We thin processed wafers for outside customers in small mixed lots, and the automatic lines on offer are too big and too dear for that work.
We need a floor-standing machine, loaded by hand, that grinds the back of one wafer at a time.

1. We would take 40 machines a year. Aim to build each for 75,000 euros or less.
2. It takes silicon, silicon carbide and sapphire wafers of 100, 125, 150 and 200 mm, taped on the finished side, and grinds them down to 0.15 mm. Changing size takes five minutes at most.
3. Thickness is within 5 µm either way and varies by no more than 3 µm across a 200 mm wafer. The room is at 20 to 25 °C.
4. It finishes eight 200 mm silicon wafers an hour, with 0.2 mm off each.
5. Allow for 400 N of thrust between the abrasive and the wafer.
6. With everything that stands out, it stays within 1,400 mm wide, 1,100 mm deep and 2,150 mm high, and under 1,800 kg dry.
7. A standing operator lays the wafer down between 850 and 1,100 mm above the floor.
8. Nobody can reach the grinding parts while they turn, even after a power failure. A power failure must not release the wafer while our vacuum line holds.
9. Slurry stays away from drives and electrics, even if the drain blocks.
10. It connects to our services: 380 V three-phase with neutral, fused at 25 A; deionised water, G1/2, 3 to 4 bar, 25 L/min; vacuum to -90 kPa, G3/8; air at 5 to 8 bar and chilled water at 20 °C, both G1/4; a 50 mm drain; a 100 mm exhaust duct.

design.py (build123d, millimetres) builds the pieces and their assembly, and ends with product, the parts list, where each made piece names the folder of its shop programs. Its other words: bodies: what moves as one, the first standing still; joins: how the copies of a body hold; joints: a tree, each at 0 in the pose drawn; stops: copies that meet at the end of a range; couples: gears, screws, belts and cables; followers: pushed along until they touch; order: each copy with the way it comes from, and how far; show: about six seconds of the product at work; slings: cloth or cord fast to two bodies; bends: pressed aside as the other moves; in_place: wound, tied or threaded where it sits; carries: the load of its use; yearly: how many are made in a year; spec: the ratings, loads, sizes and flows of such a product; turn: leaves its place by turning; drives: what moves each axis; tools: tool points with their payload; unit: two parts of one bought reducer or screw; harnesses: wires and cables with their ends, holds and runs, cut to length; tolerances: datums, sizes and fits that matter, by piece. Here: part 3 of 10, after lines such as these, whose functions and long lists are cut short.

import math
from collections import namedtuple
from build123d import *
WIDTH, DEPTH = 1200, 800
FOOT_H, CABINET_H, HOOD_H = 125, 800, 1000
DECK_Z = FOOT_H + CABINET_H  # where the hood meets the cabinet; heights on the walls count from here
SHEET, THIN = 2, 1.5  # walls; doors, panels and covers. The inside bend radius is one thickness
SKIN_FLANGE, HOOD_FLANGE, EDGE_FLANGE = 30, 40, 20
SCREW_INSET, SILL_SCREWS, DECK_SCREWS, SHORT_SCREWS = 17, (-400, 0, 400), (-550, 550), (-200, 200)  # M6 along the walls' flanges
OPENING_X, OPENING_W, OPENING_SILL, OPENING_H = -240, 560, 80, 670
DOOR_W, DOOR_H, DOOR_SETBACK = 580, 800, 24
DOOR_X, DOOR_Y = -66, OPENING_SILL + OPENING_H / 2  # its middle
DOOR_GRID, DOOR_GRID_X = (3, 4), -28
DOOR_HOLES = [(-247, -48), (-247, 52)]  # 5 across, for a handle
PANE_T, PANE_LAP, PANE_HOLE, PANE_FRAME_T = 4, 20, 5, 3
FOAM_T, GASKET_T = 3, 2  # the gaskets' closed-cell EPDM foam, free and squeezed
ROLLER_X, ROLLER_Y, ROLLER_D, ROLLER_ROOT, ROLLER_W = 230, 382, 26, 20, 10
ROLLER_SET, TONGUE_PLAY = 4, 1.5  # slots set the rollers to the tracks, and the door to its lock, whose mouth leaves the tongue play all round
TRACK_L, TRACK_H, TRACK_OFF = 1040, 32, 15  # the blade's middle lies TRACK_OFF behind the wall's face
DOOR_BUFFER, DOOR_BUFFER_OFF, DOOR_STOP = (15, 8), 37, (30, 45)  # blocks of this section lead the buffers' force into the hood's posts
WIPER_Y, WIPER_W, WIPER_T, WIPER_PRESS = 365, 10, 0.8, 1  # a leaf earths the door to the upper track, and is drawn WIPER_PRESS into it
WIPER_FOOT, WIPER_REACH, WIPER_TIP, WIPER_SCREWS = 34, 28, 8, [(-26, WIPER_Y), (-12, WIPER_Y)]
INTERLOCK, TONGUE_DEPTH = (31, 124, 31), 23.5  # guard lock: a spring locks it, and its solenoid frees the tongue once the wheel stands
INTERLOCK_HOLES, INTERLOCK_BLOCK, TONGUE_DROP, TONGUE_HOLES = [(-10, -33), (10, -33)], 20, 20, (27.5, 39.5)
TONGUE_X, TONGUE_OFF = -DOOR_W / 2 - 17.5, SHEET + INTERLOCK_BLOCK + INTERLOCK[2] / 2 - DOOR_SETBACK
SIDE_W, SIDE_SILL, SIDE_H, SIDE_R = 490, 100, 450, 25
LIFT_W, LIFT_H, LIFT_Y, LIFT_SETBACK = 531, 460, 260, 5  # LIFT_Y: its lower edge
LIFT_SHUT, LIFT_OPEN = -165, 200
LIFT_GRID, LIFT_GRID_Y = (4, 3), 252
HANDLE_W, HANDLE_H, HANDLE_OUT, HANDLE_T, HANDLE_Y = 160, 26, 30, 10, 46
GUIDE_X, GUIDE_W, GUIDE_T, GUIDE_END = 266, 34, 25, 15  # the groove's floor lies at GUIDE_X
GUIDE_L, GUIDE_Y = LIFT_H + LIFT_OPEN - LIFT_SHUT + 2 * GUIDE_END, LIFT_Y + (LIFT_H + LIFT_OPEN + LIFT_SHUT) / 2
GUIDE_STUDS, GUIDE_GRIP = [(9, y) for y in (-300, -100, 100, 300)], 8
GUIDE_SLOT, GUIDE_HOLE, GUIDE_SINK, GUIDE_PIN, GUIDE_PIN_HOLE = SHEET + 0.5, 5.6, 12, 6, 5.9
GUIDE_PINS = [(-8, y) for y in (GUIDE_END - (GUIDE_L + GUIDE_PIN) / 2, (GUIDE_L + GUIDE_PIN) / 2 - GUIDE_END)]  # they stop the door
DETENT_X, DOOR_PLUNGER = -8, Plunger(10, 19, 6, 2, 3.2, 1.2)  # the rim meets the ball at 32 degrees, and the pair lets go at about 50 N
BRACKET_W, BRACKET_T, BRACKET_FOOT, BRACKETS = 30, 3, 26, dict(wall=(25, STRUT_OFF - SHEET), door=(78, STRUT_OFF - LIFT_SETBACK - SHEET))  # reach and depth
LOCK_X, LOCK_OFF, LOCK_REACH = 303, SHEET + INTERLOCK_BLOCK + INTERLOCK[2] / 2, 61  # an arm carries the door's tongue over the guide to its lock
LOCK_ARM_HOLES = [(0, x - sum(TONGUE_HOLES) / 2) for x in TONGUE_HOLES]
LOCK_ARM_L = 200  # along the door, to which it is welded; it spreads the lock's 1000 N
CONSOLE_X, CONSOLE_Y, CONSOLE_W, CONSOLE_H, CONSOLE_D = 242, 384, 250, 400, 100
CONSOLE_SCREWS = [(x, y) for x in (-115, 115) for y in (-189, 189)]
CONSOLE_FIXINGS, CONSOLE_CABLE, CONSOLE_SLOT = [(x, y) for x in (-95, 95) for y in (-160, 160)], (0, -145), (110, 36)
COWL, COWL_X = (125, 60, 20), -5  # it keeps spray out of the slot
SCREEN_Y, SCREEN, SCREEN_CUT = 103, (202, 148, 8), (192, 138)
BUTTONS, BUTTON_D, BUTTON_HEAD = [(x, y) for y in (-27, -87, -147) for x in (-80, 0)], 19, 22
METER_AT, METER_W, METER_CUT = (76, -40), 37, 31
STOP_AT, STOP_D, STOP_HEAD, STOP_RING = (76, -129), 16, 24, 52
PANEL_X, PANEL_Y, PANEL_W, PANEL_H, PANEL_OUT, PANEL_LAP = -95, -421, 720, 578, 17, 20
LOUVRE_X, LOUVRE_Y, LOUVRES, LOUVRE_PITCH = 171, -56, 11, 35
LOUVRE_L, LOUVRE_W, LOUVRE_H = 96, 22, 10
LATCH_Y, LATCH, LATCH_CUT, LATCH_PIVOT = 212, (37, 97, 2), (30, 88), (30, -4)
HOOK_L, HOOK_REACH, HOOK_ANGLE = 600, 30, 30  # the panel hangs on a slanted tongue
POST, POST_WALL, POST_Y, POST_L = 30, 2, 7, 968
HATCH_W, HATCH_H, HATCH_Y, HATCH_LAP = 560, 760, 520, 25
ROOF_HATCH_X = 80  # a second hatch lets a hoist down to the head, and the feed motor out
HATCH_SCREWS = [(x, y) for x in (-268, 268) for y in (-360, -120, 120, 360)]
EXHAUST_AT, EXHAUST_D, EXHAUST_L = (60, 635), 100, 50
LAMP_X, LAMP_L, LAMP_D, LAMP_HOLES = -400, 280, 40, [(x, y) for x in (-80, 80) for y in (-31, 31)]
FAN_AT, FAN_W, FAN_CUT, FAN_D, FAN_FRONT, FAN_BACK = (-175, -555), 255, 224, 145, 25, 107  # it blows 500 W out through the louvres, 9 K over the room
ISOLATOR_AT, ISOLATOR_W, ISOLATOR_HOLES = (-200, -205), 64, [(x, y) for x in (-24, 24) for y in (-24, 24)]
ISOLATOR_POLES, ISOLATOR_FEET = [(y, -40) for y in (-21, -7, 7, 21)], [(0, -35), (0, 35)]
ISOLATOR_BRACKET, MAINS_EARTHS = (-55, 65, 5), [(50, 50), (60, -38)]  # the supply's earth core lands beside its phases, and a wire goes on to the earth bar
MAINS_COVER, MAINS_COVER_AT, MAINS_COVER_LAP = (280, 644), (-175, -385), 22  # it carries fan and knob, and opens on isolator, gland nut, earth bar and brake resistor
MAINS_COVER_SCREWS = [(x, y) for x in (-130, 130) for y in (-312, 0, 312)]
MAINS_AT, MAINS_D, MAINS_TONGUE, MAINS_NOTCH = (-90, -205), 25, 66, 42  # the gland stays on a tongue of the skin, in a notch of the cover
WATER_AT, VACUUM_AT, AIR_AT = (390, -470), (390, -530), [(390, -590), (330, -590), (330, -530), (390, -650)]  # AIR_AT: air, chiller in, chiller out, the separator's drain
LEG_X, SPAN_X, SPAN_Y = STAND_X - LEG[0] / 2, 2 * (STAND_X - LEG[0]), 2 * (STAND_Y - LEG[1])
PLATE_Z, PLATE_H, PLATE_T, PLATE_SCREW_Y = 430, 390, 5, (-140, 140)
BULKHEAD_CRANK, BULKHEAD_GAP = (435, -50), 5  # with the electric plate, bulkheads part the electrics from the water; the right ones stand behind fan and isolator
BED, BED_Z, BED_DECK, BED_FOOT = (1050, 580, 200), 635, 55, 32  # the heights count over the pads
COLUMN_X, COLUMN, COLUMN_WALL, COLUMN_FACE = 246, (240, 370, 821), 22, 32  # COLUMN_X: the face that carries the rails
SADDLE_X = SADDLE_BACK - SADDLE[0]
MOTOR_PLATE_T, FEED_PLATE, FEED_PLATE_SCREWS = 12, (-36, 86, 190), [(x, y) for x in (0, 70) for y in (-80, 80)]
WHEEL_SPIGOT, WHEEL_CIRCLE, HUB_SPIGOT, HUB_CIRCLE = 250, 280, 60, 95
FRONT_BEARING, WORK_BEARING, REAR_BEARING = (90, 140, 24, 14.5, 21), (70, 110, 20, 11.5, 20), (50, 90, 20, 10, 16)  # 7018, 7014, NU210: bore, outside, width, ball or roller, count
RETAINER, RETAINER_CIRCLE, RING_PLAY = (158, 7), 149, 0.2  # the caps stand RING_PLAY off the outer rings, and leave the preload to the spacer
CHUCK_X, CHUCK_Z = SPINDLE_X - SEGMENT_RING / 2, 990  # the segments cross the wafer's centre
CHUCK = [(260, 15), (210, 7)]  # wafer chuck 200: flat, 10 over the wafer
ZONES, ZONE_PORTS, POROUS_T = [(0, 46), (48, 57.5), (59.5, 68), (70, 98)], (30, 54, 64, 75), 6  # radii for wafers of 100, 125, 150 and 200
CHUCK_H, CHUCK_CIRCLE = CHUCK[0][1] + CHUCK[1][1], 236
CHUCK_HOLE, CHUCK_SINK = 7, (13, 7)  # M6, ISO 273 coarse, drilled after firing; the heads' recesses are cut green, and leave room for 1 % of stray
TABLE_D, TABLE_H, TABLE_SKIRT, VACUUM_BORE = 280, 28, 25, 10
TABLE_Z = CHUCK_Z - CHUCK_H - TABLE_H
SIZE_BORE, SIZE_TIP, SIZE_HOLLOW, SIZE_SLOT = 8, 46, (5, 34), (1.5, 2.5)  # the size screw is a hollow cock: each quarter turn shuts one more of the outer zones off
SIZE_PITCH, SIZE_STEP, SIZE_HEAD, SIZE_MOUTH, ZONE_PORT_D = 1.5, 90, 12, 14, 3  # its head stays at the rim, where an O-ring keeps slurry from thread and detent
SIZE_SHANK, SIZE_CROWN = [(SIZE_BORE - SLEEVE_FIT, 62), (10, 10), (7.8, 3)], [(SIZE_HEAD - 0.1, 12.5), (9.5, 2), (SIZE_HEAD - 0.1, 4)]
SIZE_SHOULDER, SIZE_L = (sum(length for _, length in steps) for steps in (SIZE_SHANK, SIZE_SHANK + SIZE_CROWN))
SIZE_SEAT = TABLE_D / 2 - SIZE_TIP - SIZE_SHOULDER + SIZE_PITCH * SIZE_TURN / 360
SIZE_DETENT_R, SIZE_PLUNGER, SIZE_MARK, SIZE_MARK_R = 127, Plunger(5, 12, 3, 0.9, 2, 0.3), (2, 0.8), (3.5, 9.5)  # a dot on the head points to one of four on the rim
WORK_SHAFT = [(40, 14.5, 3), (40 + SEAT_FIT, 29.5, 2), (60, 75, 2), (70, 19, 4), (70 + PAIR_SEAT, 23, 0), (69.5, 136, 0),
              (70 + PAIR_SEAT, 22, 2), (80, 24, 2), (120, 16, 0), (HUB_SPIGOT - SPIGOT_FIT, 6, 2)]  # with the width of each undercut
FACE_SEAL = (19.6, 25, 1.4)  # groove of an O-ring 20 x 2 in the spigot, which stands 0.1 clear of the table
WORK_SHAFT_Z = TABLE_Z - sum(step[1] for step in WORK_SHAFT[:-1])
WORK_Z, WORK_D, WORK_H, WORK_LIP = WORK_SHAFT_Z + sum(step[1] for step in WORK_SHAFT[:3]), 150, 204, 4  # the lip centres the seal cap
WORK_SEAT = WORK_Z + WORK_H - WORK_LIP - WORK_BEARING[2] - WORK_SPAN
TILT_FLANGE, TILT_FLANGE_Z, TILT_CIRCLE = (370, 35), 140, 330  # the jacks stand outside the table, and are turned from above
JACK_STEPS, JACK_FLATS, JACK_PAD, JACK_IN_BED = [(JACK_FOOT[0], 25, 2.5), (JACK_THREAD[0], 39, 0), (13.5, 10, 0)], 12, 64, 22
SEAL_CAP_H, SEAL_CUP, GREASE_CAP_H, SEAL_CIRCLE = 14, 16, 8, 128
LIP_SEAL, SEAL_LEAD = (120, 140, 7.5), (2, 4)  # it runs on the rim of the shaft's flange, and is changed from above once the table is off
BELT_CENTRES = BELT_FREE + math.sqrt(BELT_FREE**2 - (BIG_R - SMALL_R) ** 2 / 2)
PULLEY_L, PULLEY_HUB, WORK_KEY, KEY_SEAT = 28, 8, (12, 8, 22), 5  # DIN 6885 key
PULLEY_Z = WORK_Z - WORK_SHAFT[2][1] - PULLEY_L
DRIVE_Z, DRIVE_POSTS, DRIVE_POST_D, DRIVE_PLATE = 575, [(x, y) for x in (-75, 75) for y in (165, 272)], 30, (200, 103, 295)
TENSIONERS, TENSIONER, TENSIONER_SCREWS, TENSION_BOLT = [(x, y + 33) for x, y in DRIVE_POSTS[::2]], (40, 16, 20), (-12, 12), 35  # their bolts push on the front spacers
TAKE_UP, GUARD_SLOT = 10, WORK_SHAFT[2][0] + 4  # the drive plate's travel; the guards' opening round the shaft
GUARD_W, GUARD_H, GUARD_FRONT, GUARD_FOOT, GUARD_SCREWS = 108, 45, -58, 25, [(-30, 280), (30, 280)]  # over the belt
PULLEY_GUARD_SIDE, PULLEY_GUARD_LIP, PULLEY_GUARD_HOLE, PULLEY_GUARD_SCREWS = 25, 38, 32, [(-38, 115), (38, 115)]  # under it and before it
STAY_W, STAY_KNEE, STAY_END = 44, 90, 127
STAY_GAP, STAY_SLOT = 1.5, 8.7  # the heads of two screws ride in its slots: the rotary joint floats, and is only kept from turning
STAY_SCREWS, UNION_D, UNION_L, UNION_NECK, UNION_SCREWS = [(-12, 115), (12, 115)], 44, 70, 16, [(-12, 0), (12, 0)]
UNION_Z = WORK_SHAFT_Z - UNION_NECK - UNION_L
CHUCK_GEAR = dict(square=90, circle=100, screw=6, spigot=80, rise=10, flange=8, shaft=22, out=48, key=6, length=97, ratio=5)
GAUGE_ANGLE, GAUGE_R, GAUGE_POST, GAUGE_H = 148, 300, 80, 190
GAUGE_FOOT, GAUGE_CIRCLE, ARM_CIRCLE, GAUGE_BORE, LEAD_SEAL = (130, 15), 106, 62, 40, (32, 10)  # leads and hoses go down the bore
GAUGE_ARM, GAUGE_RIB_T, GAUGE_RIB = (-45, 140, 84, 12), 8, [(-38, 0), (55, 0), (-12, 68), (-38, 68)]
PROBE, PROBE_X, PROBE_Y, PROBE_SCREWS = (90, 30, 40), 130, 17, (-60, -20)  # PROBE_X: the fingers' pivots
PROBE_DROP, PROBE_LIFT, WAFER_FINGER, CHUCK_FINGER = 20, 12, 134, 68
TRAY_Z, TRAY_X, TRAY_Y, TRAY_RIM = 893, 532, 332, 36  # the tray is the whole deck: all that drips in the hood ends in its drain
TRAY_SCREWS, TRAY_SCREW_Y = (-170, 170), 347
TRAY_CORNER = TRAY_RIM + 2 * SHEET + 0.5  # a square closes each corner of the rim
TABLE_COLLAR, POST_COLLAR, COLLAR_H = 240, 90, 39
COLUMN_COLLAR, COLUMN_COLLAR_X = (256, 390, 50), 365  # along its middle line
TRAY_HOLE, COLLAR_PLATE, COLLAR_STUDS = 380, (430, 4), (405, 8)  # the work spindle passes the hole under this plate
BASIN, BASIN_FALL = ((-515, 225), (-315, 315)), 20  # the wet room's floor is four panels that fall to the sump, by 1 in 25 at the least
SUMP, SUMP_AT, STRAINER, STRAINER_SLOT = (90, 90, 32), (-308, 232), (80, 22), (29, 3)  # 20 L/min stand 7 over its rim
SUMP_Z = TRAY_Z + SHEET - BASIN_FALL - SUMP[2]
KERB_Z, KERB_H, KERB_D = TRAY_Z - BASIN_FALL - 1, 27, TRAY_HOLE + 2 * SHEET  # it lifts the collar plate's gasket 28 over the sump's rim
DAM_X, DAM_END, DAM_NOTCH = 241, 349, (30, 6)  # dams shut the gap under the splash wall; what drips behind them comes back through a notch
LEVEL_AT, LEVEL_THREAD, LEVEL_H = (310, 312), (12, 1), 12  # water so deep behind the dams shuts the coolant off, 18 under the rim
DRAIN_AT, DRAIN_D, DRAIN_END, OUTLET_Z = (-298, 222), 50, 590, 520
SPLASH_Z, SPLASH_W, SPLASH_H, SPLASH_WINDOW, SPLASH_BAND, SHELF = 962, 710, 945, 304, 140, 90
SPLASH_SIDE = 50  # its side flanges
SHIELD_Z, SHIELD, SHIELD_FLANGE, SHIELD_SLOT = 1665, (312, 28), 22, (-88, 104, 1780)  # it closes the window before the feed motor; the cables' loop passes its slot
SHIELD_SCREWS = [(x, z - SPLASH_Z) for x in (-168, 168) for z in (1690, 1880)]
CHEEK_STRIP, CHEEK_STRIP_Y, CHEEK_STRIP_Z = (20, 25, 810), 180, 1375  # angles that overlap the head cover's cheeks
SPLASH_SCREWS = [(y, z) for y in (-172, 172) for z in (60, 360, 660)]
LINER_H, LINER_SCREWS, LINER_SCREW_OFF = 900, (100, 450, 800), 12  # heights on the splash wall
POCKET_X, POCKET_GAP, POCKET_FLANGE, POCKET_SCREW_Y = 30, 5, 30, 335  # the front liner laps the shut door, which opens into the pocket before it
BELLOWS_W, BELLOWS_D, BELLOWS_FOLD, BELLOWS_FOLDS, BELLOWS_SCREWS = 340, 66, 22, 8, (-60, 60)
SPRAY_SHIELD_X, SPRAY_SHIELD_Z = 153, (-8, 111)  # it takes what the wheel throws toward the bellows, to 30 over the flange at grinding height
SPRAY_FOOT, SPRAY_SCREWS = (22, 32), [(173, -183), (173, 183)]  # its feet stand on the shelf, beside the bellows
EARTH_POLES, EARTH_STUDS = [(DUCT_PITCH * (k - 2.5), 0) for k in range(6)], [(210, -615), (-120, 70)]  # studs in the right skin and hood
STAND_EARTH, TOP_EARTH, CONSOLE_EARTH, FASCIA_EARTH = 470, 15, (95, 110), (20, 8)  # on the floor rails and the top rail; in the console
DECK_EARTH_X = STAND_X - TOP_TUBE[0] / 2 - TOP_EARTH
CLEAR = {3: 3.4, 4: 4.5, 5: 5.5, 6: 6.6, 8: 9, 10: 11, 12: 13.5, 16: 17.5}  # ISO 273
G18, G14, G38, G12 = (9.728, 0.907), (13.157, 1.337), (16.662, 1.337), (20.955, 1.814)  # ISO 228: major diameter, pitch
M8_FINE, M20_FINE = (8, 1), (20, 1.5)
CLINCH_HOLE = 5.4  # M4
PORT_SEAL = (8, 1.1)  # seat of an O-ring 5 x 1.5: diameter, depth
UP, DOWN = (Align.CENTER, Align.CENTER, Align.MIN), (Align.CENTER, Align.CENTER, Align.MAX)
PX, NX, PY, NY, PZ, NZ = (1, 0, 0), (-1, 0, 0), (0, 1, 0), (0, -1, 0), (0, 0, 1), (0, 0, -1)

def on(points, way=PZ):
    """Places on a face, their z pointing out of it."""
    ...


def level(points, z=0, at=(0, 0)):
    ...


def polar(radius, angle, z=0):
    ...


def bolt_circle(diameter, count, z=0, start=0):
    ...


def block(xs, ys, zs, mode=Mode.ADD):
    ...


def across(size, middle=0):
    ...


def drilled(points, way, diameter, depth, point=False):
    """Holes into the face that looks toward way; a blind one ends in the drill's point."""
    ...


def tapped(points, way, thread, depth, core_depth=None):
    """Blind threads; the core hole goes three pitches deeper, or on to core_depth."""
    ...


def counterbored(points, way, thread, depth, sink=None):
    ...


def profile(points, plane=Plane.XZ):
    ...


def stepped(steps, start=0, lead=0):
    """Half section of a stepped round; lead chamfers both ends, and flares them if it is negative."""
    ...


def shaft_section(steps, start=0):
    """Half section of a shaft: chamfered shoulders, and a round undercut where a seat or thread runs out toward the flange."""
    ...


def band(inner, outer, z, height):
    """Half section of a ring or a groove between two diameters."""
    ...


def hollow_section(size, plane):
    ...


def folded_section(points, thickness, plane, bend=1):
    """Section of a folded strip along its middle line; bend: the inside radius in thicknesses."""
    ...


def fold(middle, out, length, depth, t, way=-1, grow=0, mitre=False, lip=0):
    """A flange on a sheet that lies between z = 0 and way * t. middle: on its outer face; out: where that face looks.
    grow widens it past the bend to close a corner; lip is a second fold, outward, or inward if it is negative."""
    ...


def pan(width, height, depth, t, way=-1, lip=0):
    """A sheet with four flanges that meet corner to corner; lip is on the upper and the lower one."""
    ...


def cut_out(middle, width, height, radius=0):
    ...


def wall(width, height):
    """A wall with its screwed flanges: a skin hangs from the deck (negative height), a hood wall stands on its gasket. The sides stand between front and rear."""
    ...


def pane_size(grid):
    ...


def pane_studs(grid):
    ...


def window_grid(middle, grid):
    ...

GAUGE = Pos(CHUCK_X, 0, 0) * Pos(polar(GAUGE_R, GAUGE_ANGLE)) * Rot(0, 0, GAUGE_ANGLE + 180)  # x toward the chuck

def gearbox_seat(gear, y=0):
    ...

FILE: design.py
def make_seal_cap():
    spigot = WORK_LIP - RING_PLAY
    with BuildPart() as cap:
        revolve(stepped([(WORK_BEARING[1] - 0.06, spigot), (WORK_D, SEAL_CAP_H + SEAL_CUP)], -spigot, lead=1), Axis.Z)
        revolve(stepped([(WORK_SHAFT[7][0] + 1, spigot + SEAL_CAP_H), (LIP_SEAL[1] - 1.6, SEAL_CUP - LIP_SEAL[2]), LIP_SEAL[1:]], -spigot, lead=-0.5), Axis.Z, mode=Mode.SUBTRACT)
        counterbored(bolt_circle(SEAL_CIRCLE, 4, SEAL_CAP_H, 45), PZ, 5, SEAL_CAP_H)
    return cap.part


def make_grease_cap():
    spigot = WORK_SEAT - WORK_BEARING[2] - RING_PLAY - WORK_Z
    with BuildPart() as cap:  # it retains the lower bearing; a narrow gap round the shaft keeps grease off the belt
        revolve(stepped([(WORK_D, GREASE_CAP_H), (WORK_BEARING[1] - 0.1, spigot)], -GREASE_CAP_H, lead=1), Axis.Z)
        revolve(stepped([(WORK_SHAFT[2][0] + 0.6, GREASE_CAP_H - 2), (WORK_BEARING[1] - 12, spigot + 2)], -GREASE_CAP_H, lead=-0.5), Axis.Z, mode=Mode.SUBTRACT)
        drilled(bolt_circle(SEAL_CIRCLE, 4, start=45), PZ, CLEAR[5], GREASE_CAP_H)
    return cap.part


def make_work_shaft():
    flange, rim = TABLE_Z - WORK_SHAFT_Z, LIP_SEAL[0] / 2
    top = flange + WORK_SHAFT[-1][1]
    with BuildPart() as shaft:
        revolve(shaft_section(WORK_SHAFT), Axis.Z)
        revolve(profile([(rim - SEAL_LEAD[0], flange), (rim, flange - SEAL_LEAD[1]), (rim, flange)]), Axis.Z, mode=Mode.SUBTRACT)  # it leads the seal's lip on
        drilled([(0, 0, 0)], NZ, VACUUM_BORE, top)
        tapped([(0, 0, 0)], NZ, G38, 15)  # ISO 228 G3/8 for the rotary joint
        revolve(band(*FACE_SEAL[:2], top, -FACE_SEAL[2]), Axis.Z, mode=Mode.SUBTRACT)
        drilled(bolt_circle(HUB_CIRCLE, 6, flange), PZ, 8, WORK_SHAFT[-2][1])
        with BuildSketch(Plane.YZ.offset(WORK_SHAFT[0][0] / 2 - KEY_SEAT)):
            with Locations((0, PULLEY_Z - WORK_SHAFT_Z + PULLEY_L / 2)):
                SlotOverall(WORK_KEY[2], WORK_KEY[0], rotation=90)
        extrude(amount=WORK_KEY[1], mode=Mode.SUBTRACT)
    return shaft.part


def make_jack_screw():
    corners, head, _ = JACK_STEPS[-1]
    with BuildPart() as jack:
        revolve(shaft_section(JACK_STEPS), Axis.Z)
        with BuildSketch(Plane.XY.offset(sum(step[1] for step in JACK_STEPS))):
            Circle(corners)
            RegularPolygon(JACK_FLATS / 2, 6, major_radius=False, mode=Mode.SUBTRACT)
        extrude(amount=-head, mode=Mode.SUBTRACT)
    return jack.part


def size_marks():
    return [(x, -TABLE_D / 2, TABLE_H / 2 + z) for x, z, _ in bolt_circle(2 * SIZE_MARK_R[1], len(ZONES))]


def make_table():
    rim, ports = TABLE_D / 2, [(0, -radius, TABLE_H) for radius in ZONE_PORTS]
    with BuildPart() as table:
        revolve(stepped([(TABLE_D, TABLE_SKIRT + TABLE_H + 2)], -TABLE_SKIRT, lead=1), Axis.Z)
        revolve(stepped([(TABLE_D - 8, TABLE_SKIRT), (HUB_SPIGOT, WORK_SHAFT[-1][1] + 0.1)], -TABLE_SKIRT), Axis.Z, mode=Mode.SUBTRACT)
        drilled([(0, 0, TABLE_H + 2)], PZ, CHUCK[0][0] + 0.1, 2)
        drilled([(0, 0, 0)], NZ, VACUUM_BORE, TABLE_H / 2 + 5, point=True)
        drilled([(0, -rim, TABLE_H / 2)], NY, SIZE_BORE, rim)
        tapped([(0, -rim, TABLE_H / 2)], NY, 10, SIZE_SEAT + 15)
        drilled([(0, -rim, TABLE_H / 2)], NY, SIZE_HEAD, SIZE_SEAT)
        with Locations(*on([(0, -rim, TABLE_H / 2)], NY)):  # it leads the O-ring in
            Cone(0, SIZE_MOUTH / 2, SIZE_MOUTH / 2, align=DOWN, mode=Mode.SUBTRACT)
        drilled(size_marks(), NY, *SIZE_MARK, point=True)
        drilled([(0, -SIZE_DETENT_R, 0)], NZ, SIZE_PLUNGER.thread, TABLE_H / 2)
        drilled(ports, PZ, ZONE_PORT_D, TABLE_H / 2)
        drilled(ports, PZ, *PORT_SEAL)
        counterbored(bolt_circle(HUB_CIRCLE, 6, TABLE_H), PZ, 8, TABLE_H)
        tapped(bolt_circle(CHUCK_CIRCLE, 6, TABLE_H), PZ, 6, 14)
    return table.part


def size_screw_holes():
    """Mouth, the way that it looks, diameter and depth: the hollow, the pointer, and for each size its ports and its detent."""
    holes = [((0, 0, 0), NZ, *SIZE_HOLLOW), ((0, SIZE_MARK_R[0], SIZE_L), PZ, *SIZE_MARK)]
    for k in range(len(ZONES)):
        top, shift = 90 + k * SIZE_STEP, SIZE_PITCH * k * SIZE_STEP / 360 - SIZE_TIP
        holes += [(polar(SIZE_BORE / 2, top, port + shift), polar(1, top), ZONE_PORT_D, 2.5) for port in ZONE_PORTS[1:len(ZONES) - k]]
        holes.append((polar(-SIZE_HEAD / 2, top, SIZE_DETENT_R + shift), polar(-1, top), SIZE_PLUNGER.hole, 1))
    return holes


def make_size_screw():
    with BuildPart() as screw:
        revolve(stepped(SIZE_SHANK + SIZE_CROWN, lead=0.5), Axis.Z)
        block(across(SIZE_HEAD), across(SIZE_SLOT[0]), (SIZE_L - SIZE_SLOT[1], SIZE_L), Mode.SUBTRACT)
        for mouth, way, diameter, depth in size_screw_holes():
            drilled([mouth], way, diameter, depth, point=True)
    return screw.part


def chuck_body():
    """The chuck's frame before its screw holes are drilled."""
    with BuildPart() as chuck:
        revolve(stepped(CHUCK, lead=0.3), Axis.Z)
        for (inner, outer), port in zip(ZONES, ZONE_PORTS):
            revolve(band(2 * inner, 2 * outer, CHUCK_H - POROUS_T, POROUS_T), Axis.Z, mode=Mode.SUBTRACT)
            revolve(band(2 * port - 4, 2 * port + 4, CHUCK_H - POROUS_T - 2, 2), Axis.Z, mode=Mode.SUBTRACT)  # suction groove
        drilled([(0, -radius, 0) for radius in ZONE_PORTS], NZ, ZONE_PORT_D, CHUCK_H - POROUS_T)
        drilled(bolt_circle(CHUCK_CIRCLE, 6, CHUCK[0][1]), PZ, *CHUCK_SINK)
    return chuck.part


def make_chuck_frame():
    body = chuck_body()
    with BuildPart() as chuck:
        add(body)
        drilled(bolt_circle(CHUCK_CIRCLE, 6), NZ, CHUCK_HOLE, CHUCK[0][1])
    return chuck.part


def make_porous_insert(zone):
    inner, outer = ZONES[zone]
    with BuildPart() as insert:  # open-pored alumina drawn solid
        revolve(band(2 * inner + 0.1 * bool(inner), 2 * outer - 0.1, 0, POROUS_T), Axis.Z)
    return insert.part


def make_drive_plate():
    with BuildPart() as plate:
        block(across(DRIVE_PLATE[0]), DRIVE_PLATE[1:], (0, MOTOR_PLATE_T))
        fillet(plate.edges().filter_by(Axis.Z), 8)
        gearbox_seat(CHUCK_GEAR, BELT_CENTRES)
        with BuildSketch():  # slots to tension the belt
            with Locations(*DRIVE_POSTS):
                SlotCenterToCenter(TAKE_UP, CLEAR[10], rotation=90)
        extrude(amount=MOTOR_PLATE_T, mode=Mode.SUBTRACT)
        drilled(level(STAY_SCREWS + PULLEY_GUARD_SCREWS) + [(x + u, y, 0) for x, y in TENSIONERS for u in TENSIONER_SCREWS], NZ, 5, MOTOR_PLATE_T)
        drilled(level(GUARD_SCREWS), NZ, CLEAR[4], MOTOR_PLATE_T)
    return plate.part


def make_drive_spacer():
    length = BED_Z - DRIVE_Z - MOTOR_PLATE_T
    with BuildPart() as spacer:
        revolve(stepped([(DRIVE_POST_D, length)], lead=0.5), Axis.Z)
        drilled([(0, 0, 0)], NZ, CLEAR[10], length)
    return spacer.part


def make_tension_block():
    _, thick, high = TENSIONER
    with BuildPart() as tensioner:
        Box(*TENSIONER, align=UP)
        drilled([(x, 0, 0) for x in TENSIONER_SCREWS], NZ, CLEAR[5], high)
        drilled([(0, thick / 2, high / 2)], PY, 6, thick)
    return tensioner.part


def make_belt_guard():
    t, rear = THIN, DRIVE_PLATE[2]
    length = rear - GUARD_FRONT - 2 * t - 0.5
    with BuildPart() as guard:  # a hood that slides over both pulleys from the rear
        with BuildSketch():
            with Locations((0, GUARD_FRONT)):
                Rectangle(GUARD_W - 4 * t, length + 0.5, align=(Align.CENTER, Align.MIN))
                SlotCenterToCenter(TAKE_UP - 2 * GUARD_FRONT, GUARD_SLOT, rotation=90, mode=Mode.SUBTRACT)
        extrude(amount=-t)
        for side in (-1, 1):
            fold((side * GUARD_W / 2, GUARD_FRONT + length / 2), (side, 0, 0), length, GUARD_H, t)
        fold((0, rear), PY, GUARD_W - 4 * t - 1, GUARD_H, t, grow=t + 0.3, lip=-GUARD_FOOT)
        drilled(level(GUARD_SCREWS, -GUARD_H), NZ, CLINCH_HOLE, t)
    return guard.part


def make_pulley_guard():
    t = THIN
    wide, front, high = GUARD_W + 2 * t + 1, GUARD_FRONT - t - 0.5, MOTOR_PLATE_T + GUARD_H + 2 * t + 0.5
    length = DRIVE_PLATE[1] - front - 4 * t
    with BuildPart() as guard:  # its floor lies under the drive plate, its lip over the belt guard
        block(across(wide - 4 * t), (front + 2 * t, STAY_END), (0, t))
        cut_out((0, STAY_END), STAY_W + 4, 2 * (STAY_END - STAY_KNEE + 4), 3)
        for side in (-1, 1):
            fold((side * wide / 2, front + 2 * t + 0.5 + length / 2), (side, 0, 0), length, PULLEY_GUARD_SIDE, t, 1)
        fold((0, front), NY, wide - 4 * t - 1, high, t, 1, grow=t + 0.3, lip=-PULLEY_GUARD_LIP)
        for z, width in ((0, PULLEY_GUARD_HOLE), (high - t, GUARD_SLOT)):
            with BuildSketch(Plane.XY.offset(z)):
                SlotCenterToCenter(TAKE_UP, width, rotation=90)
            extrude(amount=t, mode=Mode.SUBTRACT)
        drilled(level(PULLEY_GUARD_SCREWS), NZ, CLEAR[5], t)
    return guard.part


def make_joint_stay():
    rise, low = DRIVE_Z - UNION_Z, -STAY_GAP - SHEET / 2
    with BuildPart() as stay:
        extrude(folded_section([(-18, low), (STAY_KNEE, low), (STAY_KNEE, rise - SHEET / 2), (STAY_END, rise - SHEET / 2)], SHEET, Plane.YZ), STAY_W / 2, both=True)
        drilled(level(STAY_SCREWS, rise), PZ, CLEAR[5], SHEET)
        with BuildSketch(Plane.XY.offset(-STAY_GAP)):
            with Locations(*UNION_SCREWS):
                SlotCenterToCenter(TAKE_UP + 2, STAY_SLOT, rotation=90)
        extrude(amount=-SHEET, mode=Mode.SUBTRACT)
    return stay.part


# ======== Thickness gauge and wet room

def make_gauge_post():
    with BuildPart() as post:
        revolve(stepped([GAUGE_FOOT, (GAUGE_POST, GAUGE_H - GAUGE_FOOT[1])], lead=1), Axis.Z)
        drilled(bolt_circle(GAUGE_CIRCLE, 4, start=45), NZ, CLEAR[8], GAUGE_FOOT[1])
        tapped(bolt_circle(ARM_CIRCLE, 4, GAUGE_H, 45), PZ, 6, 14)
        drilled([(0, 0, 0)], NZ, GAUGE_BORE, GAUGE_H)
        drilled([(GAUGE_POST / 2, 0, GAUGE_H - PROBE_DROP)], PX, LEAD_SEAL[0], GAUGE_POST / 2)
    return post.part


def make_gauge_arm():
    start, end, wide, thick = GAUGE_ARM
    with BuildPart() as arm:
        block((start, end), across(wide), (0, thick))
        fillet(arm.edges().filter_by(Axis.Z), 6)
        counterbored(bolt_circle(ARM_CIRCLE, 4, thick, 45), PZ, 6, thick)
        counterbored([(PROBE_X + x, y, thick) for x in PROBE_SCREWS for y in (-PROBE_Y, PROBE_Y)], PZ, 5, thick)
    return arm.part


def make_gauge_rib():
    with BuildPart() as rib:
        extrude(profile(GAUGE_RIB), GAUGE_RIB_T / 2, both=True)
    return rib.part


def make_tray():
    t, rise = SHEET, DECK_Z - TRAY_Z
    with BuildPart() as tray:  # its corners are welded tight
        block(across(2 * TRAY_X - 4 * t), across(2 * TRAY_Y - 4 * t), (0, t))
        for side in (-1, 1):
            fold((0, side * TRAY_Y), (0, side, 0), 2 * TRAY_X - 4 * t - 1, rise, t, 1, grow=t + 0.3, lip=TRAY_RIM)
            fold((side * TRAY_X, 0), (side, 0, 0), 2 * TRAY_Y - 4 * t - 1, rise, t, 1, grow=t + 0.3, lip=TRAY_RIM)
        block(*BASIN, (0, t), Mode.SUBTRACT)
        drilled(level([LEVEL_AT]), NZ, LEVEL_THREAD[0] + 0.2, t)
        cut_out((COLUMN_COLLAR_X, 0), COLUMN_COLLAR[0] - t, COLUMN_COLLAR[1] - t, t)
        drilled([(x, y, rise) for x in TRAY_SCREWS for y in (-TRAY_SCREW_Y, TRAY_SCREW_Y)] + [(DECK_EARTH_X, 0, rise)], PZ, CLEAR[5], t)
    return tray.part


def basin_side(side):
    """A floor panel's plane and its corners in it, from the sump's rim up to the tray: 0 is the front one, then right, rear and left."""
    rims = ([across(size, middle) for size, middle in zip(SUMP, SUMP_AT)], SUMP_Z + SUMP[2]), (BASIN, TRAY_Z + SHEET)
    (a, b), (d, c) = ([Vector(xs[u], ys[v], z) for u, v in ((0, 0), (1, 0), (1, 1), (0, 1), (0, 0))[side:side + 2]] for (xs, ys), z in rims)
    plane = Plane(b, a - b, (a - b).cross(c - b))
    return plane, [plane.to_local_coords(corner) for corner in (b, a, d, c)]


def make_basin_panel(side):
    t, (plane, (b, a, d, c)) = SHEET, basin_side(side)
    slope = math.acos(plane.z_dir.Z)
    short = t * math.tan(slope) / c.Y  # its lower edge butts on the tray, and the weld fills the groove over it
    with BuildPart() as panel:
        with BuildSketch():
            Polygon(*[(corner.X, corner.Y) for corner in (b, a, d + (a - d) * short, c + (b - c) * short)], align=None)
            for centre, diameter in ((Vector(CHUCK_X, 0), KERB_D), (GAUGE.position, POST_COLLAR)):
                middle = plane.to_local_coords(plane.offset(-t / 2).intersect(Axis(centre, PZ)))
                with Locations((middle.X, middle.Y)):
                    Circle((diameter / math.cos(slope) + t * math.tan(slope)) / 2, mode=Mode.SUBTRACT)
        extrude(amount=-t)
    return panel.part


def make_sump():
    with BuildPart() as sump:  # its corners are welded tight
        pan(*SUMP, SHEET, 1)
        drilled([Vector(DRAIN_AT) - Vector(SUMP_AT)], NZ, DRAIN_D - 2 * SHEET, SHEET)
    return sump.part


def make_strainer():
    t, (wide, high), (length, slot) = THIN, STRAINER, STRAINER_SLOT
    with BuildPart() as strainer:  # it stands in the sump, keeps shards from the drain, and lifts out
        block(across(wide - 4 * t), across(wide), (-t, 0))
        for side in (-1, 1):
            fold((side * wide / 2, 0), (side, 0, 0), wide, high, t)
        with BuildSketch():
            with GridLocations(length + 4, 2 * slot, 2, 12):
                SlotOverall(length, slot)
        extrude(amount=-t, mode=Mode.SUBTRACT)
    return strainer.part


def make_collar_seat():
    with BuildPart() as seat:
        revolve(band(TRAY_HOLE, COLLAR_PLATE[0], 0, COLLAR_PLATE[1]), Axis.Z)
    return seat.part


def make_tray_dam():
    t, (notch, gap) = SHEET, DAM_NOTCH
    near, far, rim, top = (COLUMN_COLLAR[1] + t) / 2, TRAY_Y - t, DECK_Z + t - TRAY_Z, SPLASH_Z - TRAY_Z - 2 * t
    with BuildPart() as dam:  # from the column's collar to the tray's wall, and on over its rim
        with BuildSketch():
            Polygon((near, 0), (far - t, 0), (far, t), (far, rim), (DAM_END, rim), (DAM_END, top), (near, top), align=None)
            with Locations(((near + far) / 2, 0)):
                RectangleRounded(notch, 2 * gap, 3, mode=Mode.SUBTRACT)
        extrude(amount=t / 2, both=True)
    return dam.part


def make_tray_corner():
    with BuildPart() as corner:
        Box(TRAY_CORNER, TRAY_CORNER, SHEET, align=UP)
    return corner.part


def make_column_collar():
    t, x, y = SHEET, COLUMN_COLLAR[0] / 2, COLUMN_COLLAR[1] / 2
    with BuildPart() as half:
        extrude(folded_section([(x + t / 2, -y), (-x, -y), (-x, y - t / 2)], t, Plane.XY), COLUMN_COLLAR[2], dir=PZ)
    return half.part

def make_collar_plate():
    outside, thick = COLLAR_PLATE
    with BuildPart() as plate:
        revolve(band(TABLE_COLLAR - 2 * SHEET, outside, 0, thick), Axis.Z)
        drilled(bolt_circle(*COLLAR_STUDS, start=22.5), NZ, CLEAR[6], thick)
        drilled(bolt_circle(TILT_CIRCLE, 3), NZ, M20_FINE[0], thick)  # plugged; a socket passes them to the jacks
    return plate.part


def make_collar_gasket():
    with BuildPart() as gasket:
        revolve(band(TRAY_HOLE, COLLAR_PLATE[0], 0, FOAM_T), Axis.Z)
        drilled(bolt_circle(*COLLAR_STUDS, start=22.5), NZ, 7, FOAM_T)
    return gasket.part


def make_pipe(diameter, length):
    with BuildPart() as pipe:
        revolve(band(diameter - 2 * SHEET, diameter, 0, length), Axis.Z)
    return pipe.part


def make_splash_wall():
    t = SHEET
    with BuildPart() as splash:
        block(across(SPLASH_W - 4 * t), (2 * t, SPLASH_H), (0, t))
        cut_out((0, SPLASH_BAND + SPLASH_H / 2), SPLASH_WINDOW, SPLASH_H, 5)
        fold((0, 0), NY, SPLASH_W - 4 * t - 1, SHELF, t, 1, grow=t + 0.3)  # the shelf carries the bellows and drips into the tray; its corners are welded tight
        for side in (-1, 1):
            fold((side * SPLASH_W / 2, SPLASH_H / 2), (side, 0, 0), SPLASH_H - 4 * t - 1, SPLASH_SIDE, t, 1, grow=t + 0.3)
        drilled(level(SPLASH_SCREWS + SHIELD_SCREWS + [(POCKET_SCREW_Y, y) for y in LINER_SCREWS]), NZ, CLEAR[5], t)
        drilled([(x, 0, COLUMN_X - SADDLE_X + 10) for x in BELLOWS_SCREWS] + [(y, 0, COLUMN_X - x) for x, y in SPRAY_SCREWS], NY, CLEAR[5], t)
        drilled([(-SPLASH_W / 2, y, LINER_SCREW_OFF) for y in LINER_SCREWS], NX, CLEAR[5], t)
    return splash.part


def make_spray_shield():
    t, (wide, foot), (low, high) = SHEET, SPRAY_FOOT, SPRAY_SHIELD_Z
    feet = [y for _, y in SPRAY_SCREWS]
    with BuildPart() as shield:  # z = 0 is the shelf's top; the lower edge drips into the basin
        block(across(t), feet, (3 * t, high))
        block(across(t), across(2 * feet[1] - wide - 2 * t), (low, high))
        for x, y in SPRAY_SCREWS:
            extrude(folded_section([(foot, t / 2), (0, t / 2), (0, high)], t, Plane.XZ.offset(-y)), wide / 2, both=True)
            drilled([(x - SPRAY_SHIELD_X, y, 0)], NZ, CLEAR[5], t)
    return shield.part


def make_liner():
    t, high, right = THIN, SPLASH_Z + LINER_H - DECK_Z, COLUMN_X - SHEET
    with BuildPart() as liner:  # it drains into the tray and keeps spray from the exhaust
        block((2 * t - TRAY_X, right), (2 * t, high), (0, t))
        fold(((right - TRAY_X) / 2 + t + 0.5, 0), NY, right + TRAY_X - 2 * t - 1, SPLASH_W / 2 + t - TRAY_Y + 1, t, 1)
        fold((-TRAY_X, high / 2 + t + 0.5), NX, high - 2 * t - 1, EDGE_FLANGE, t, 1)
        drilled([(x, 0, SPLASH_W / 2 + t - TRAY_SCREW_Y) for x in TRAY_SCREWS], NY, CLEAR[5], t)
        drilled([(COLUMN_X - LINER_SCREW_OFF, SPLASH_Z - DECK_Z + y, 0) for y in LINER_SCREWS], NZ, CLEAR[5], t)
    return liner.part


def make_front_liner():
    t, width, foot, shelf = THIN, COLUMN_X - SHEET - POCKET_X, DECK_Z + POCKET_GAP - SPLASH_Z, 3 * SHEET
    with BuildPart() as liner:  # x runs from the splash wall to the left, y up from its shelf
        block((2 * t, width - 2 * t), (shelf, SPLASH_H), (0, t))
        block((SHELF, width - 2 * t), (foot, shelf), (0, t))
        fold((0, (shelf + SPLASH_H) / 2), NX, SPLASH_H - shelf, POCKET_FLANGE, t, 1)
        fold((width, (foot + SPLASH_H) / 2), PX, SPLASH_H - foot, EDGE_FLANGE, t, 1)
        drilled([(0, y, SPLASH_W / 2 - SHEET - POCKET_SCREW_Y) for y in LINER_SCREWS], NX, CLEAR[5], t)
    return liner.part


def make_motor_shield():
    t, (wide, deep), (slot_x, slot_w, slot_z) = THIN, SHIELD, SHIELD_SLOT
    half = [(wide / 2, deep), (wide / 2, SHEET + t / 2), (wide / 2 + SHIELD_FLANGE, SHEET + t / 2)]
    with BuildPart() as shield:
        extrude(folded_section([(-x, z) for x, z in half[::-1]] + half, t, Plane.XZ.offset(-SPLASH_H)), SPLASH_Z + SPLASH_H - SHIELD_Z, dir=NY)
        with BuildSketch(Plane.XY.offset(deep)):
            with Locations((slot_x, SPLASH_H)):
                RectangleRounded(slot_w, 2 * (SPLASH_Z + SPLASH_H - slot_z), 10)
        extrude(amount=t, both=True, mode=Mode.SUBTRACT)
        drilled(level(SHIELD_SCREWS, SHEET), NZ, CLEAR[5], t)
    return shield.part


def make_cheek_strip():
    t, (foot, deep, length) = THIN, CHEEK_STRIP
    with BuildPart() as strip:
        extrude(folded_section([(foot, t / 2), (0, t / 2), (0, deep)], t, Plane.XZ), length / 2, both=True)
    return strip.part


# ======== Cabinet skins and service panels

def service_opening():
    cut_out((PANEL_X, PANEL_Y), PANEL_W - 2 * PANEL_LAP, PANEL_H - 2 * PANEL_LAP, 5)


def make_front_skin():
    with BuildPart() as skin:
        wall(WIDTH, -CABINET_H)
        service_opening()
    return skin.part


def make_rear_skin():
    with BuildPart() as skin:
        wall(WIDTH, -CABINET_H)
        service_opening()
        for points, diameter in (([(-DRAIN_AT[0], OUTLET_Z - DECK_Z)], DRAIN_D + 2), ([WATER_AT], 28.5), ([VACUUM_AT], 24.5), (AIR_AT, 20.5)):
            drilled(level(points), PZ, diameter, SHEET)
    return skin.part


def make_left_skin():
    with BuildPart() as skin:
        wall(DEPTH, -CABINET_H)
    return skin.part


def round_gland(width):
    """A strip that ends round the mains gland, and runs back past the cover's edge."""
    with BuildSketch() as strip:
        with Locations(Vector(MAINS_AT) + Vector(width, 0)):
            SlotCenterToCenter(2 * width, width)
    return strip.sketch


def make_right_skin():
    with BuildPart() as skin:
        wall(DEPTH, -CABINET_H)
        cut_out(MAINS_COVER_AT, *(size - 2 * MAINS_COVER_LAP for size in MAINS_COVER), 5)
        extrude(round_gland(MAINS_TONGUE), -SHEET)
        drilled(level(MAINS_COVER_SCREWS, at=MAINS_COVER_AT), PZ, CLINCH_HOLE, SHEET)
        drilled(level([MAINS_AT]), PZ, MAINS_D + 0.5, SHEET)
        drilled(level(EARTH_STUDS[:1]), PZ, 5, SHEET)
    return skin.part


def make_mains_cover():
    with BuildPart() as cover:
        with BuildSketch():
            with Locations(MAINS_COVER_AT):
                RectangleRounded(*MAINS_COVER, 8)
        extrude(amount=-SHEET)
        cut_out(FAN_AT, FAN_CUT, FAN_CUT)
        extrude(round_gland(MAINS_NOTCH), -SHEET, mode=Mode.SUBTRACT)
        drilled(level([ISOLATOR_AT]), PZ, 12, SHEET)
        drilled(level(ISOLATOR_HOLES, at=ISOLATOR_AT), PZ, CLINCH_HOLE, SHEET)
        drilled(level(MAINS_COVER_SCREWS, at=MAINS_COVER_AT), PZ, CLEAR[4], SHEET)
    return cover.part


def make_isolator_bracket():
    *ys, t = ISOLATOR_BRACKET
    with BuildPart() as bracket:  # between leg and upper bulkhead
        block([y - ISOLATOR_AT[0] for y in (-SPAN_Y / 2, BULKHEAD_CRANK[1] - SHEET / 2)], ys, (-t, 0))
        drilled(level(ISOLATOR_FEET), PZ, 4, t)
        drilled(level(MAINS_EARTHS), PZ, 5, t)
    return bracket.part


def louvre_hood():
    half = LOUVRE_L / 2
    with BuildPart() as hood:
        extrude(profile([(-LOUVRE_W / 2, -THIN), (LOUVRE_W / 2, -THIN), (LOUVRE_W / 2, 0), (-LOUVRE_W / 2, LOUVRE_H)], Plane.YZ), half, both=True)
        extrude(profile([(-half, -THIN), (half, -THIN), (half, 0), (half - LOUVRE_H, LOUVRE_H), (LOUVRE_H - half, LOUVRE_H), (-half, 0)]), LOUVRE_W, both=True, mode=Mode.INTERSECT)
    return hood.part


def plain_panel():
    with BuildPart() as panel:
        pan(PANEL_W, PANEL_H, PANEL_OUT, THIN)
    return panel.part


def make_service_panel():
    plain, hood = plain_panel(), louvre_hood()
    with BuildPart() as panel:
        add(plain)
        for z, mode in ((0, Mode.ADD), (-THIN, Mode.SUBTRACT)):
            with Locations((0, LOUVRE_Y, z)), GridLocations(2 * LOUVRE_X, LOUVRE_PITCH, 2, LOUVRES):
                add(hood, mode=mode)
        for x in (-LOUVRE_X, LOUVRE_X):
            cut_out((x, LATCH_Y), *LATCH_CUT)
    return panel.part


def make_panel_hook():
    slope = math.tan(math.radians(HOOK_ANGLE))
    edge, foot = -PANEL_OUT - SHEET, -1.5 * THIN
    rest = THIN / 2 / math.cos(math.radians(HOOK_ANGLE))  # its underside lies on the opening's inner edge, at y = 0
    knee = rest + (foot - edge) * slope
    with BuildPart() as hook:
        extrude(folded_section([(knee + 14, foot), (knee, foot), (rest - (HOOK_REACH + edge) * slope, -HOOK_REACH)], THIN, Plane.YZ), HOOK_L / 2, both=True)
    return hook.part


# ======== Hood, doors and console

def make_hood_front():
    with BuildPart() as front:
        wall(WIDTH, HOOD_H)
        cut_out((OPENING_X, DOOR_Y), OPENING_W, OPENING_H)
        cut_out(level([CONSOLE_CABLE], at=(CONSOLE_X, CONSOLE_Y))[0], *CONSOLE_SLOT, 15)
        drilled(level(CONSOLE_FIXINGS, at=(CONSOLE_X, CONSOLE_Y)), PZ, CLINCH_HOLE, SHEET)
        drilled(level([CONSOLE_EARTH], at=(CONSOLE_X, CONSOLE_Y)), PZ, 5, SHEET)
    return front.part


def make_reveal(length):
    with BuildPart() as strip:  # lines the front opening
        block(across(length), (0, SHEET), (-EDGE_FLANGE, -SHEET))
    return strip.part


def make_hood_left():
    with BuildPart() as left:
        wall(DEPTH, HOOD_H)
        cut_out((0, SIDE_SILL + SIDE_H / 2), SIDE_W, SIDE_H, SIDE_R)
    return left.part


def make_hood_rear():
    with BuildPart() as rear:
        wall(WIDTH, HOOD_H)
        drilled(level([EXHAUST_AT]), PZ, EXHAUST_D - 2 * SHEET, SHEET)
    return rear.part


def make_hood_right():
    with BuildPart() as right:
        wall(DEPTH, HOOD_H)
        cut_out((0, HATCH_Y), HATCH_W - 2 * HATCH_LAP, HATCH_H - 2 * HATCH_LAP, SIDE_R)
        drilled(level(HATCH_SCREWS, at=(0, HATCH_Y)), PZ, CLINCH_HOLE, SHEET)
        drilled(level(EARTH_STUDS[1:]), PZ, 5, SHEET)
    return right.part


def make_hatch():
    with BuildPart() as hatch:
        with BuildSketch():
            RectangleRounded(HATCH_W, HATCH_H, 10)
        extrude(amount=THIN)
        drilled(level(HATCH_SCREWS), NZ, CLEAR[4], THIN)
    return hatch.part


def make_hatch_gasket():
    with BuildPart() as gasket:
        with BuildSketch():
            RectangleRounded(HATCH_W, HATCH_H, 10)
            RectangleRounded(HATCH_W - 2 * HATCH_LAP, HATCH_H - 2 * HATCH_LAP, SIDE_R, mode=Mode.SUBTRACT)
        extrude(amount=FOAM_T)
        drilled(level(HATCH_SCREWS), NZ, 5, FOAM_T)
    return gasket.part


def make_deck_gasket(long):
    with BuildPart() as gasket:  # between the hood's flange and the tray's rim; y counts from the wall's face
        block(across(WIDTH - 4 * SHEET if long else DEPTH - 2 * HOOD_FLANGE), (2 * SHEET, HOOD_FLANGE), (0, FOAM_T))
        drilled([(x, SCREW_INSET, 0) for x in (DECK_SCREWS if long else SHORT_SCREWS)], NZ, CLEAR[6], FOAM_T)
    return gasket.part


def make_roof():
    with BuildPart() as roof:
        pan(WIDTH - 2 * SHEET, DEPTH - 2 * SHEET, EDGE_FLANGE, SHEET)
        drilled([(LAMP_X + v, u, 0) for u, v in LAMP_HOLES], PZ, 5, SHEET)
        cut_out((ROOF_HATCH_X, 0), HATCH_H - 2 * HATCH_LAP, HATCH_W - 2 * HATCH_LAP, SIDE_R)
        drilled([(ROOF_HATCH_X + v, u, 0) for u, v in HATCH_SCREWS], PZ, CLINCH_HOLE, SHEET)
    return roof.part


def make_hood_tube(length):
    with BuildPart() as tube:
        extrude(hollow_section((POST, POST, POST_WALL), Plane.XY), length / 2, both=True)
    return tube.part


def make_baffle():
    with BuildPart() as baffle:  # closes the gap behind the splash wall
        extrude(folded_section([(25, -SHEET / 2), (SHEET / 2, -SHEET / 2), (SHEET / 2, -65)], SHEET, Plane.XY), LINER_H, dir=PZ)
    return baffle.part


def make_door_track():
    with BuildPart() as track:  # y = 0 is the edge that the rollers run on
        line = [(-TRACK_H, -1.5 * SHEET), (-TRACK_H / 2, -1.5 * SHEET), (-TRACK_H / 2, -TRACK_OFF), (0, -TRACK_OFF)]
        extrude(folded_section(line, SHEET, Plane.YZ), TRACK_L / 2, both=True)
    return track.part


def make_door_stop(travel):
    length = WIDTH / 2 - SHEET - POST - abs(DOOR_X + travel) - DOOR_W / 2 - DOOR_BUFFER[1]
    with BuildPart() as stop:
        block((-length, 0), across(DOOR_STOP[0]), (-SHEET - DOOR_STOP[1], -SHEET))
        tapped([(0, 0, -DOOR_BUFFER_OFF)], PX, 4, 12)
    return stop.part


def make_interlock_block():
    with BuildPart() as spacer:
        block(across(INTERLOCK[0] - 1), across(40, INTERLOCK_HOLES[0][1]), (-INTERLOCK_BLOCK, 0))
        tapped(level(INTERLOCK_HOLES), PZ, 4, 12)
    return spacer.part


def make_front_door():
    with BuildPart() as door:
        pan(DOOR_W, DOOR_H, EDGE_FLANGE, THIN)
        extrude(window_grid((DOOR_GRID_X, 0), DOOR_GRID), -THIN, mode=Mode.SUBTRACT)
        drilled(level(DOOR_HOLES), PZ, 5, THIN)
        with BuildSketch():
            with GridLocations(2 * ROLLER_X, 2 * ROLLER_Y, 2, 2):
                SlotCenterToCenter(ROLLER_SET, 6.2, rotation=90)
        extrude(amount=-THIN, mode=Mode.SUBTRACT)
        drilled([(x, -DOOR_H / 2, -EDGE_FLANGE / 2 - THIN) for x in across(DOOR_W / 2)], NY, 6, THIN)  # they drain the flange
        drilled([(TONGUE_X + x, DOOR_H / 2, -TONGUE_OFF) for x in TONGUE_HOLES], PY, CLEAR[4], THIN)
        drilled(level(WIPER_SCREWS), PZ, CLEAR[4], THIN)
    return door.part


def make_earth_wiper():
    t, crest = WIPER_T, DOOR_SETBACK - TRACK_OFF - SHEET / 2 + WIPER_PRESS
    line = [(-WIPER_FOOT, t / 2), (0, t / 2), (WIPER_REACH, crest - t / 2), (WIPER_REACH + WIPER_TIP, crest - 3)]
    with BuildPart() as wiper:
        extrude(folded_section(line, t, Plane.XZ, bend=3), WIPER_W / 2, both=True)
        drilled(level(WIPER_SCREWS, at=(0, -WIPER_Y)), NZ, CLEAR[4], t)
    return wiper.part


def make_side_door():
    with BuildPart() as door:
        block(across(LIFT_W), (0, LIFT_H), (-SHEET, 0))
        fillet(door.edges().filter_by(Axis.Z), 3)
        extrude(window_grid((0, LIFT_GRID_Y), LIFT_GRID), -SHEET, mode=Mode.SUBTRACT)
        drilled([(x, HANDLE_Y, 0) for x in across(HANDLE_W - HANDLE_T)], PZ, CLEAR[5], SHEET)
        drilled([(x, GUIDE_Y - LIFT_Y - stand, 0) for x in across(2 * (GUIDE_X + DETENT_X)) for stand in (LIFT_SHUT, 0, LIFT_OPEN)], PZ, DOOR_PLUNGER.hole, SHEET)  # detents
    return door.part


def make_pane(grid):
    with BuildPart() as pane:
        with BuildSketch():
            RectangleRounded(*pane_size(grid), 5)
        extrude(amount=-PANE_T)
        drilled(level(pane_studs(grid)), PZ, PANE_HOLE, PANE_T)
    return pane.part


def pane_border(grid, thick, hole):
    width, height = pane_size(grid)
    with BuildSketch() as border:
        RectangleRounded(width, height, 5)
        RectangleRounded(width - 2 * PANE_LAP + 4, height - 2 * PANE_LAP + 4, 2, mode=Mode.SUBTRACT)
    extrude(border.sketch, -thick)
    drilled(level(pane_studs(grid)), PZ, hole, thick)


def make_pane_gasket(grid):
    with BuildPart() as gasket:
        pane_border(grid, FOAM_T, 6)
    return gasket.part


def make_pane_frame(grid):
    with BuildPart() as frame:  # it spreads the nuts' force along the pane's edge
        pane_border(grid, PANE_FRAME_T, PANE_HOLE)
    return frame.part


def make_door_guide():
    gap = LIFT_SETBACK - SHEET
    with BuildPart() as guide:
        block(across(GUIDE_W), across(GUIDE_L), (-GUIDE_T, 0))
        block((-GUIDE_W, 0), across(GUIDE_L), across(GUIDE_SLOT, -gap - SHEET / 2), Mode.SUBTRACT)
        drilled(level(GUIDE_PINS), PZ, GUIDE_PIN_HOLE, GUIDE_T)
        drilled(level(GUIDE_STUDS), PZ, GUIDE_HOLE, GUIDE_T)
        drilled(level(GUIDE_STUDS, -GUIDE_T), NZ, GUIDE_SINK, GUIDE_T - GUIDE_GRIP)
        drilled([(DETENT_X, 0, -GUIDE_T)], NZ, 10, GUIDE_T)
    return guide.part


def cranked_strip(reach, depth, length=BRACKET_W):
    t = BRACKET_T
    line = [(-BRACKET_W / 2, t / 2), (reach, t / 2), (reach, depth - t / 2), (reach + BRACKET_FOOT, depth - t / 2)]
    extrude(folded_section(line, t, Plane.XZ.offset(BRACKET_W / 2)), length, dir=PY)


def make_spring_bracket(reach, depth):
    with BuildPart() as bracket:
        cranked_strip(reach, depth)
        drilled([(0, 0, 0)], NZ, CLEAR[8], BRACKET_T)
    return bracket.part


def make_lock_arm():
    half, end = BRACKET_W / 2, LOCK_ARM_L - BRACKET_W / 2
    with BuildPart() as arm:
        cranked_strip(LOCK_REACH, LOCK_OFF - 1.5 - LIFT_SETBACK - SHEET, LOCK_ARM_L)
        with BuildSketch() as gap:  # the flange tapers past the lock and the guide's nut
            Polygon((-half, half), (half + 7, half), (LOCK_REACH - 10, end), (-half, end), align=None)
            fillet(gap.vertices().sort_by_distance((half + 7, half))[0], 8)
        extrude(amount=BRACKET_T, mode=Mode.SUBTRACT)
        drilled(level(LOCK_ARM_HOLES), NZ, CLEAR[4], BRACKET_T)
    return arm.part


def make_handle():
    with BuildPart() as handle:
        with BuildSketch(Plane.XZ) as bow:
            Rectangle(HANDLE_W, HANDLE_OUT, align=(Align.CENTER, Align.MIN))
            fillet(bow.vertices().group_by(Axis.Y)[-1], 10)
            RectangleRounded(HANDLE_W - 2 * HANDLE_T, 2 * (HANDLE_OUT - 5), 6, mode=Mode.SUBTRACT)
        extrude(amount=HANDLE_H / 2, both=True)
        tapped([(x, 0, 0) for x in across(HANDLE_W - HANDLE_T)], NZ, 5, 12)
    return handle.part


def make_cable_cowl():
    t, (length, wide, deep) = THIN, COWL
    with BuildPart() as cowl:  # open toward the dry side
        block((2 * t - length / 2, length / 2), across(wide - 4 * t), (0, t))
        for side in (-1, 1):
            fold((0, side * wide / 2), (0, side, 0), length - 4 * t - 1, deep, t, 1, grow=t + 0.3)
        fold((-length / 2, 0), NX, wide - 4 * t - 1, deep, t, 1, grow=t + 0.3)
    return cowl.part


def make_console_box():
    with BuildPart() as box:
        pan(CONSOLE_W, CONSOLE_H, CONSOLE_D - SHEET, THIN, 1, lip=-EDGE_FLANGE)
        drilled(level(CONSOLE_SCREWS, CONSOLE_D - SHEET), PZ, CLINCH_HOLE, THIN)
        drilled(level(CONSOLE_FIXINGS), NZ, CLEAR[4], THIN)
        drilled(level([CONSOLE_EARTH]), NZ, CLEAR[5], THIN)
        cut_out(CONSOLE_CABLE, *CONSOLE_SLOT, 15)
    return box.part


def make_console_plate():
    with BuildPart() as plate:
        with BuildSketch():
            RectangleRounded(CONSOLE_W, CONSOLE_H, 2)
        extrude(amount=-SHEET)
        cut_out((0, SCREEN_Y), *SCREEN_CUT)
        cut_out(METER_AT, METER_CUT, METER_CUT)
        drilled(level(BUTTONS), PZ, BUTTON_D + 0.2, SHEET)
        drilled(level([STOP_AT]), PZ, STOP_D + 0.2, SHEET)
        drilled(level(CONSOLE_SCREWS), PZ, CLEAR[4], SHEET)
    return plate.part


# ======== Mounting plates and cable ways

def mounting_plate(posts):
    block(across(posts[1] - posts[0] + 30), across(PLATE_H), (-PLATE_T, 0))
    drilled([(x, y, 0) for x in posts for y in PLATE_SCREW_Y], PZ, CLEAR[6], PLATE_T)
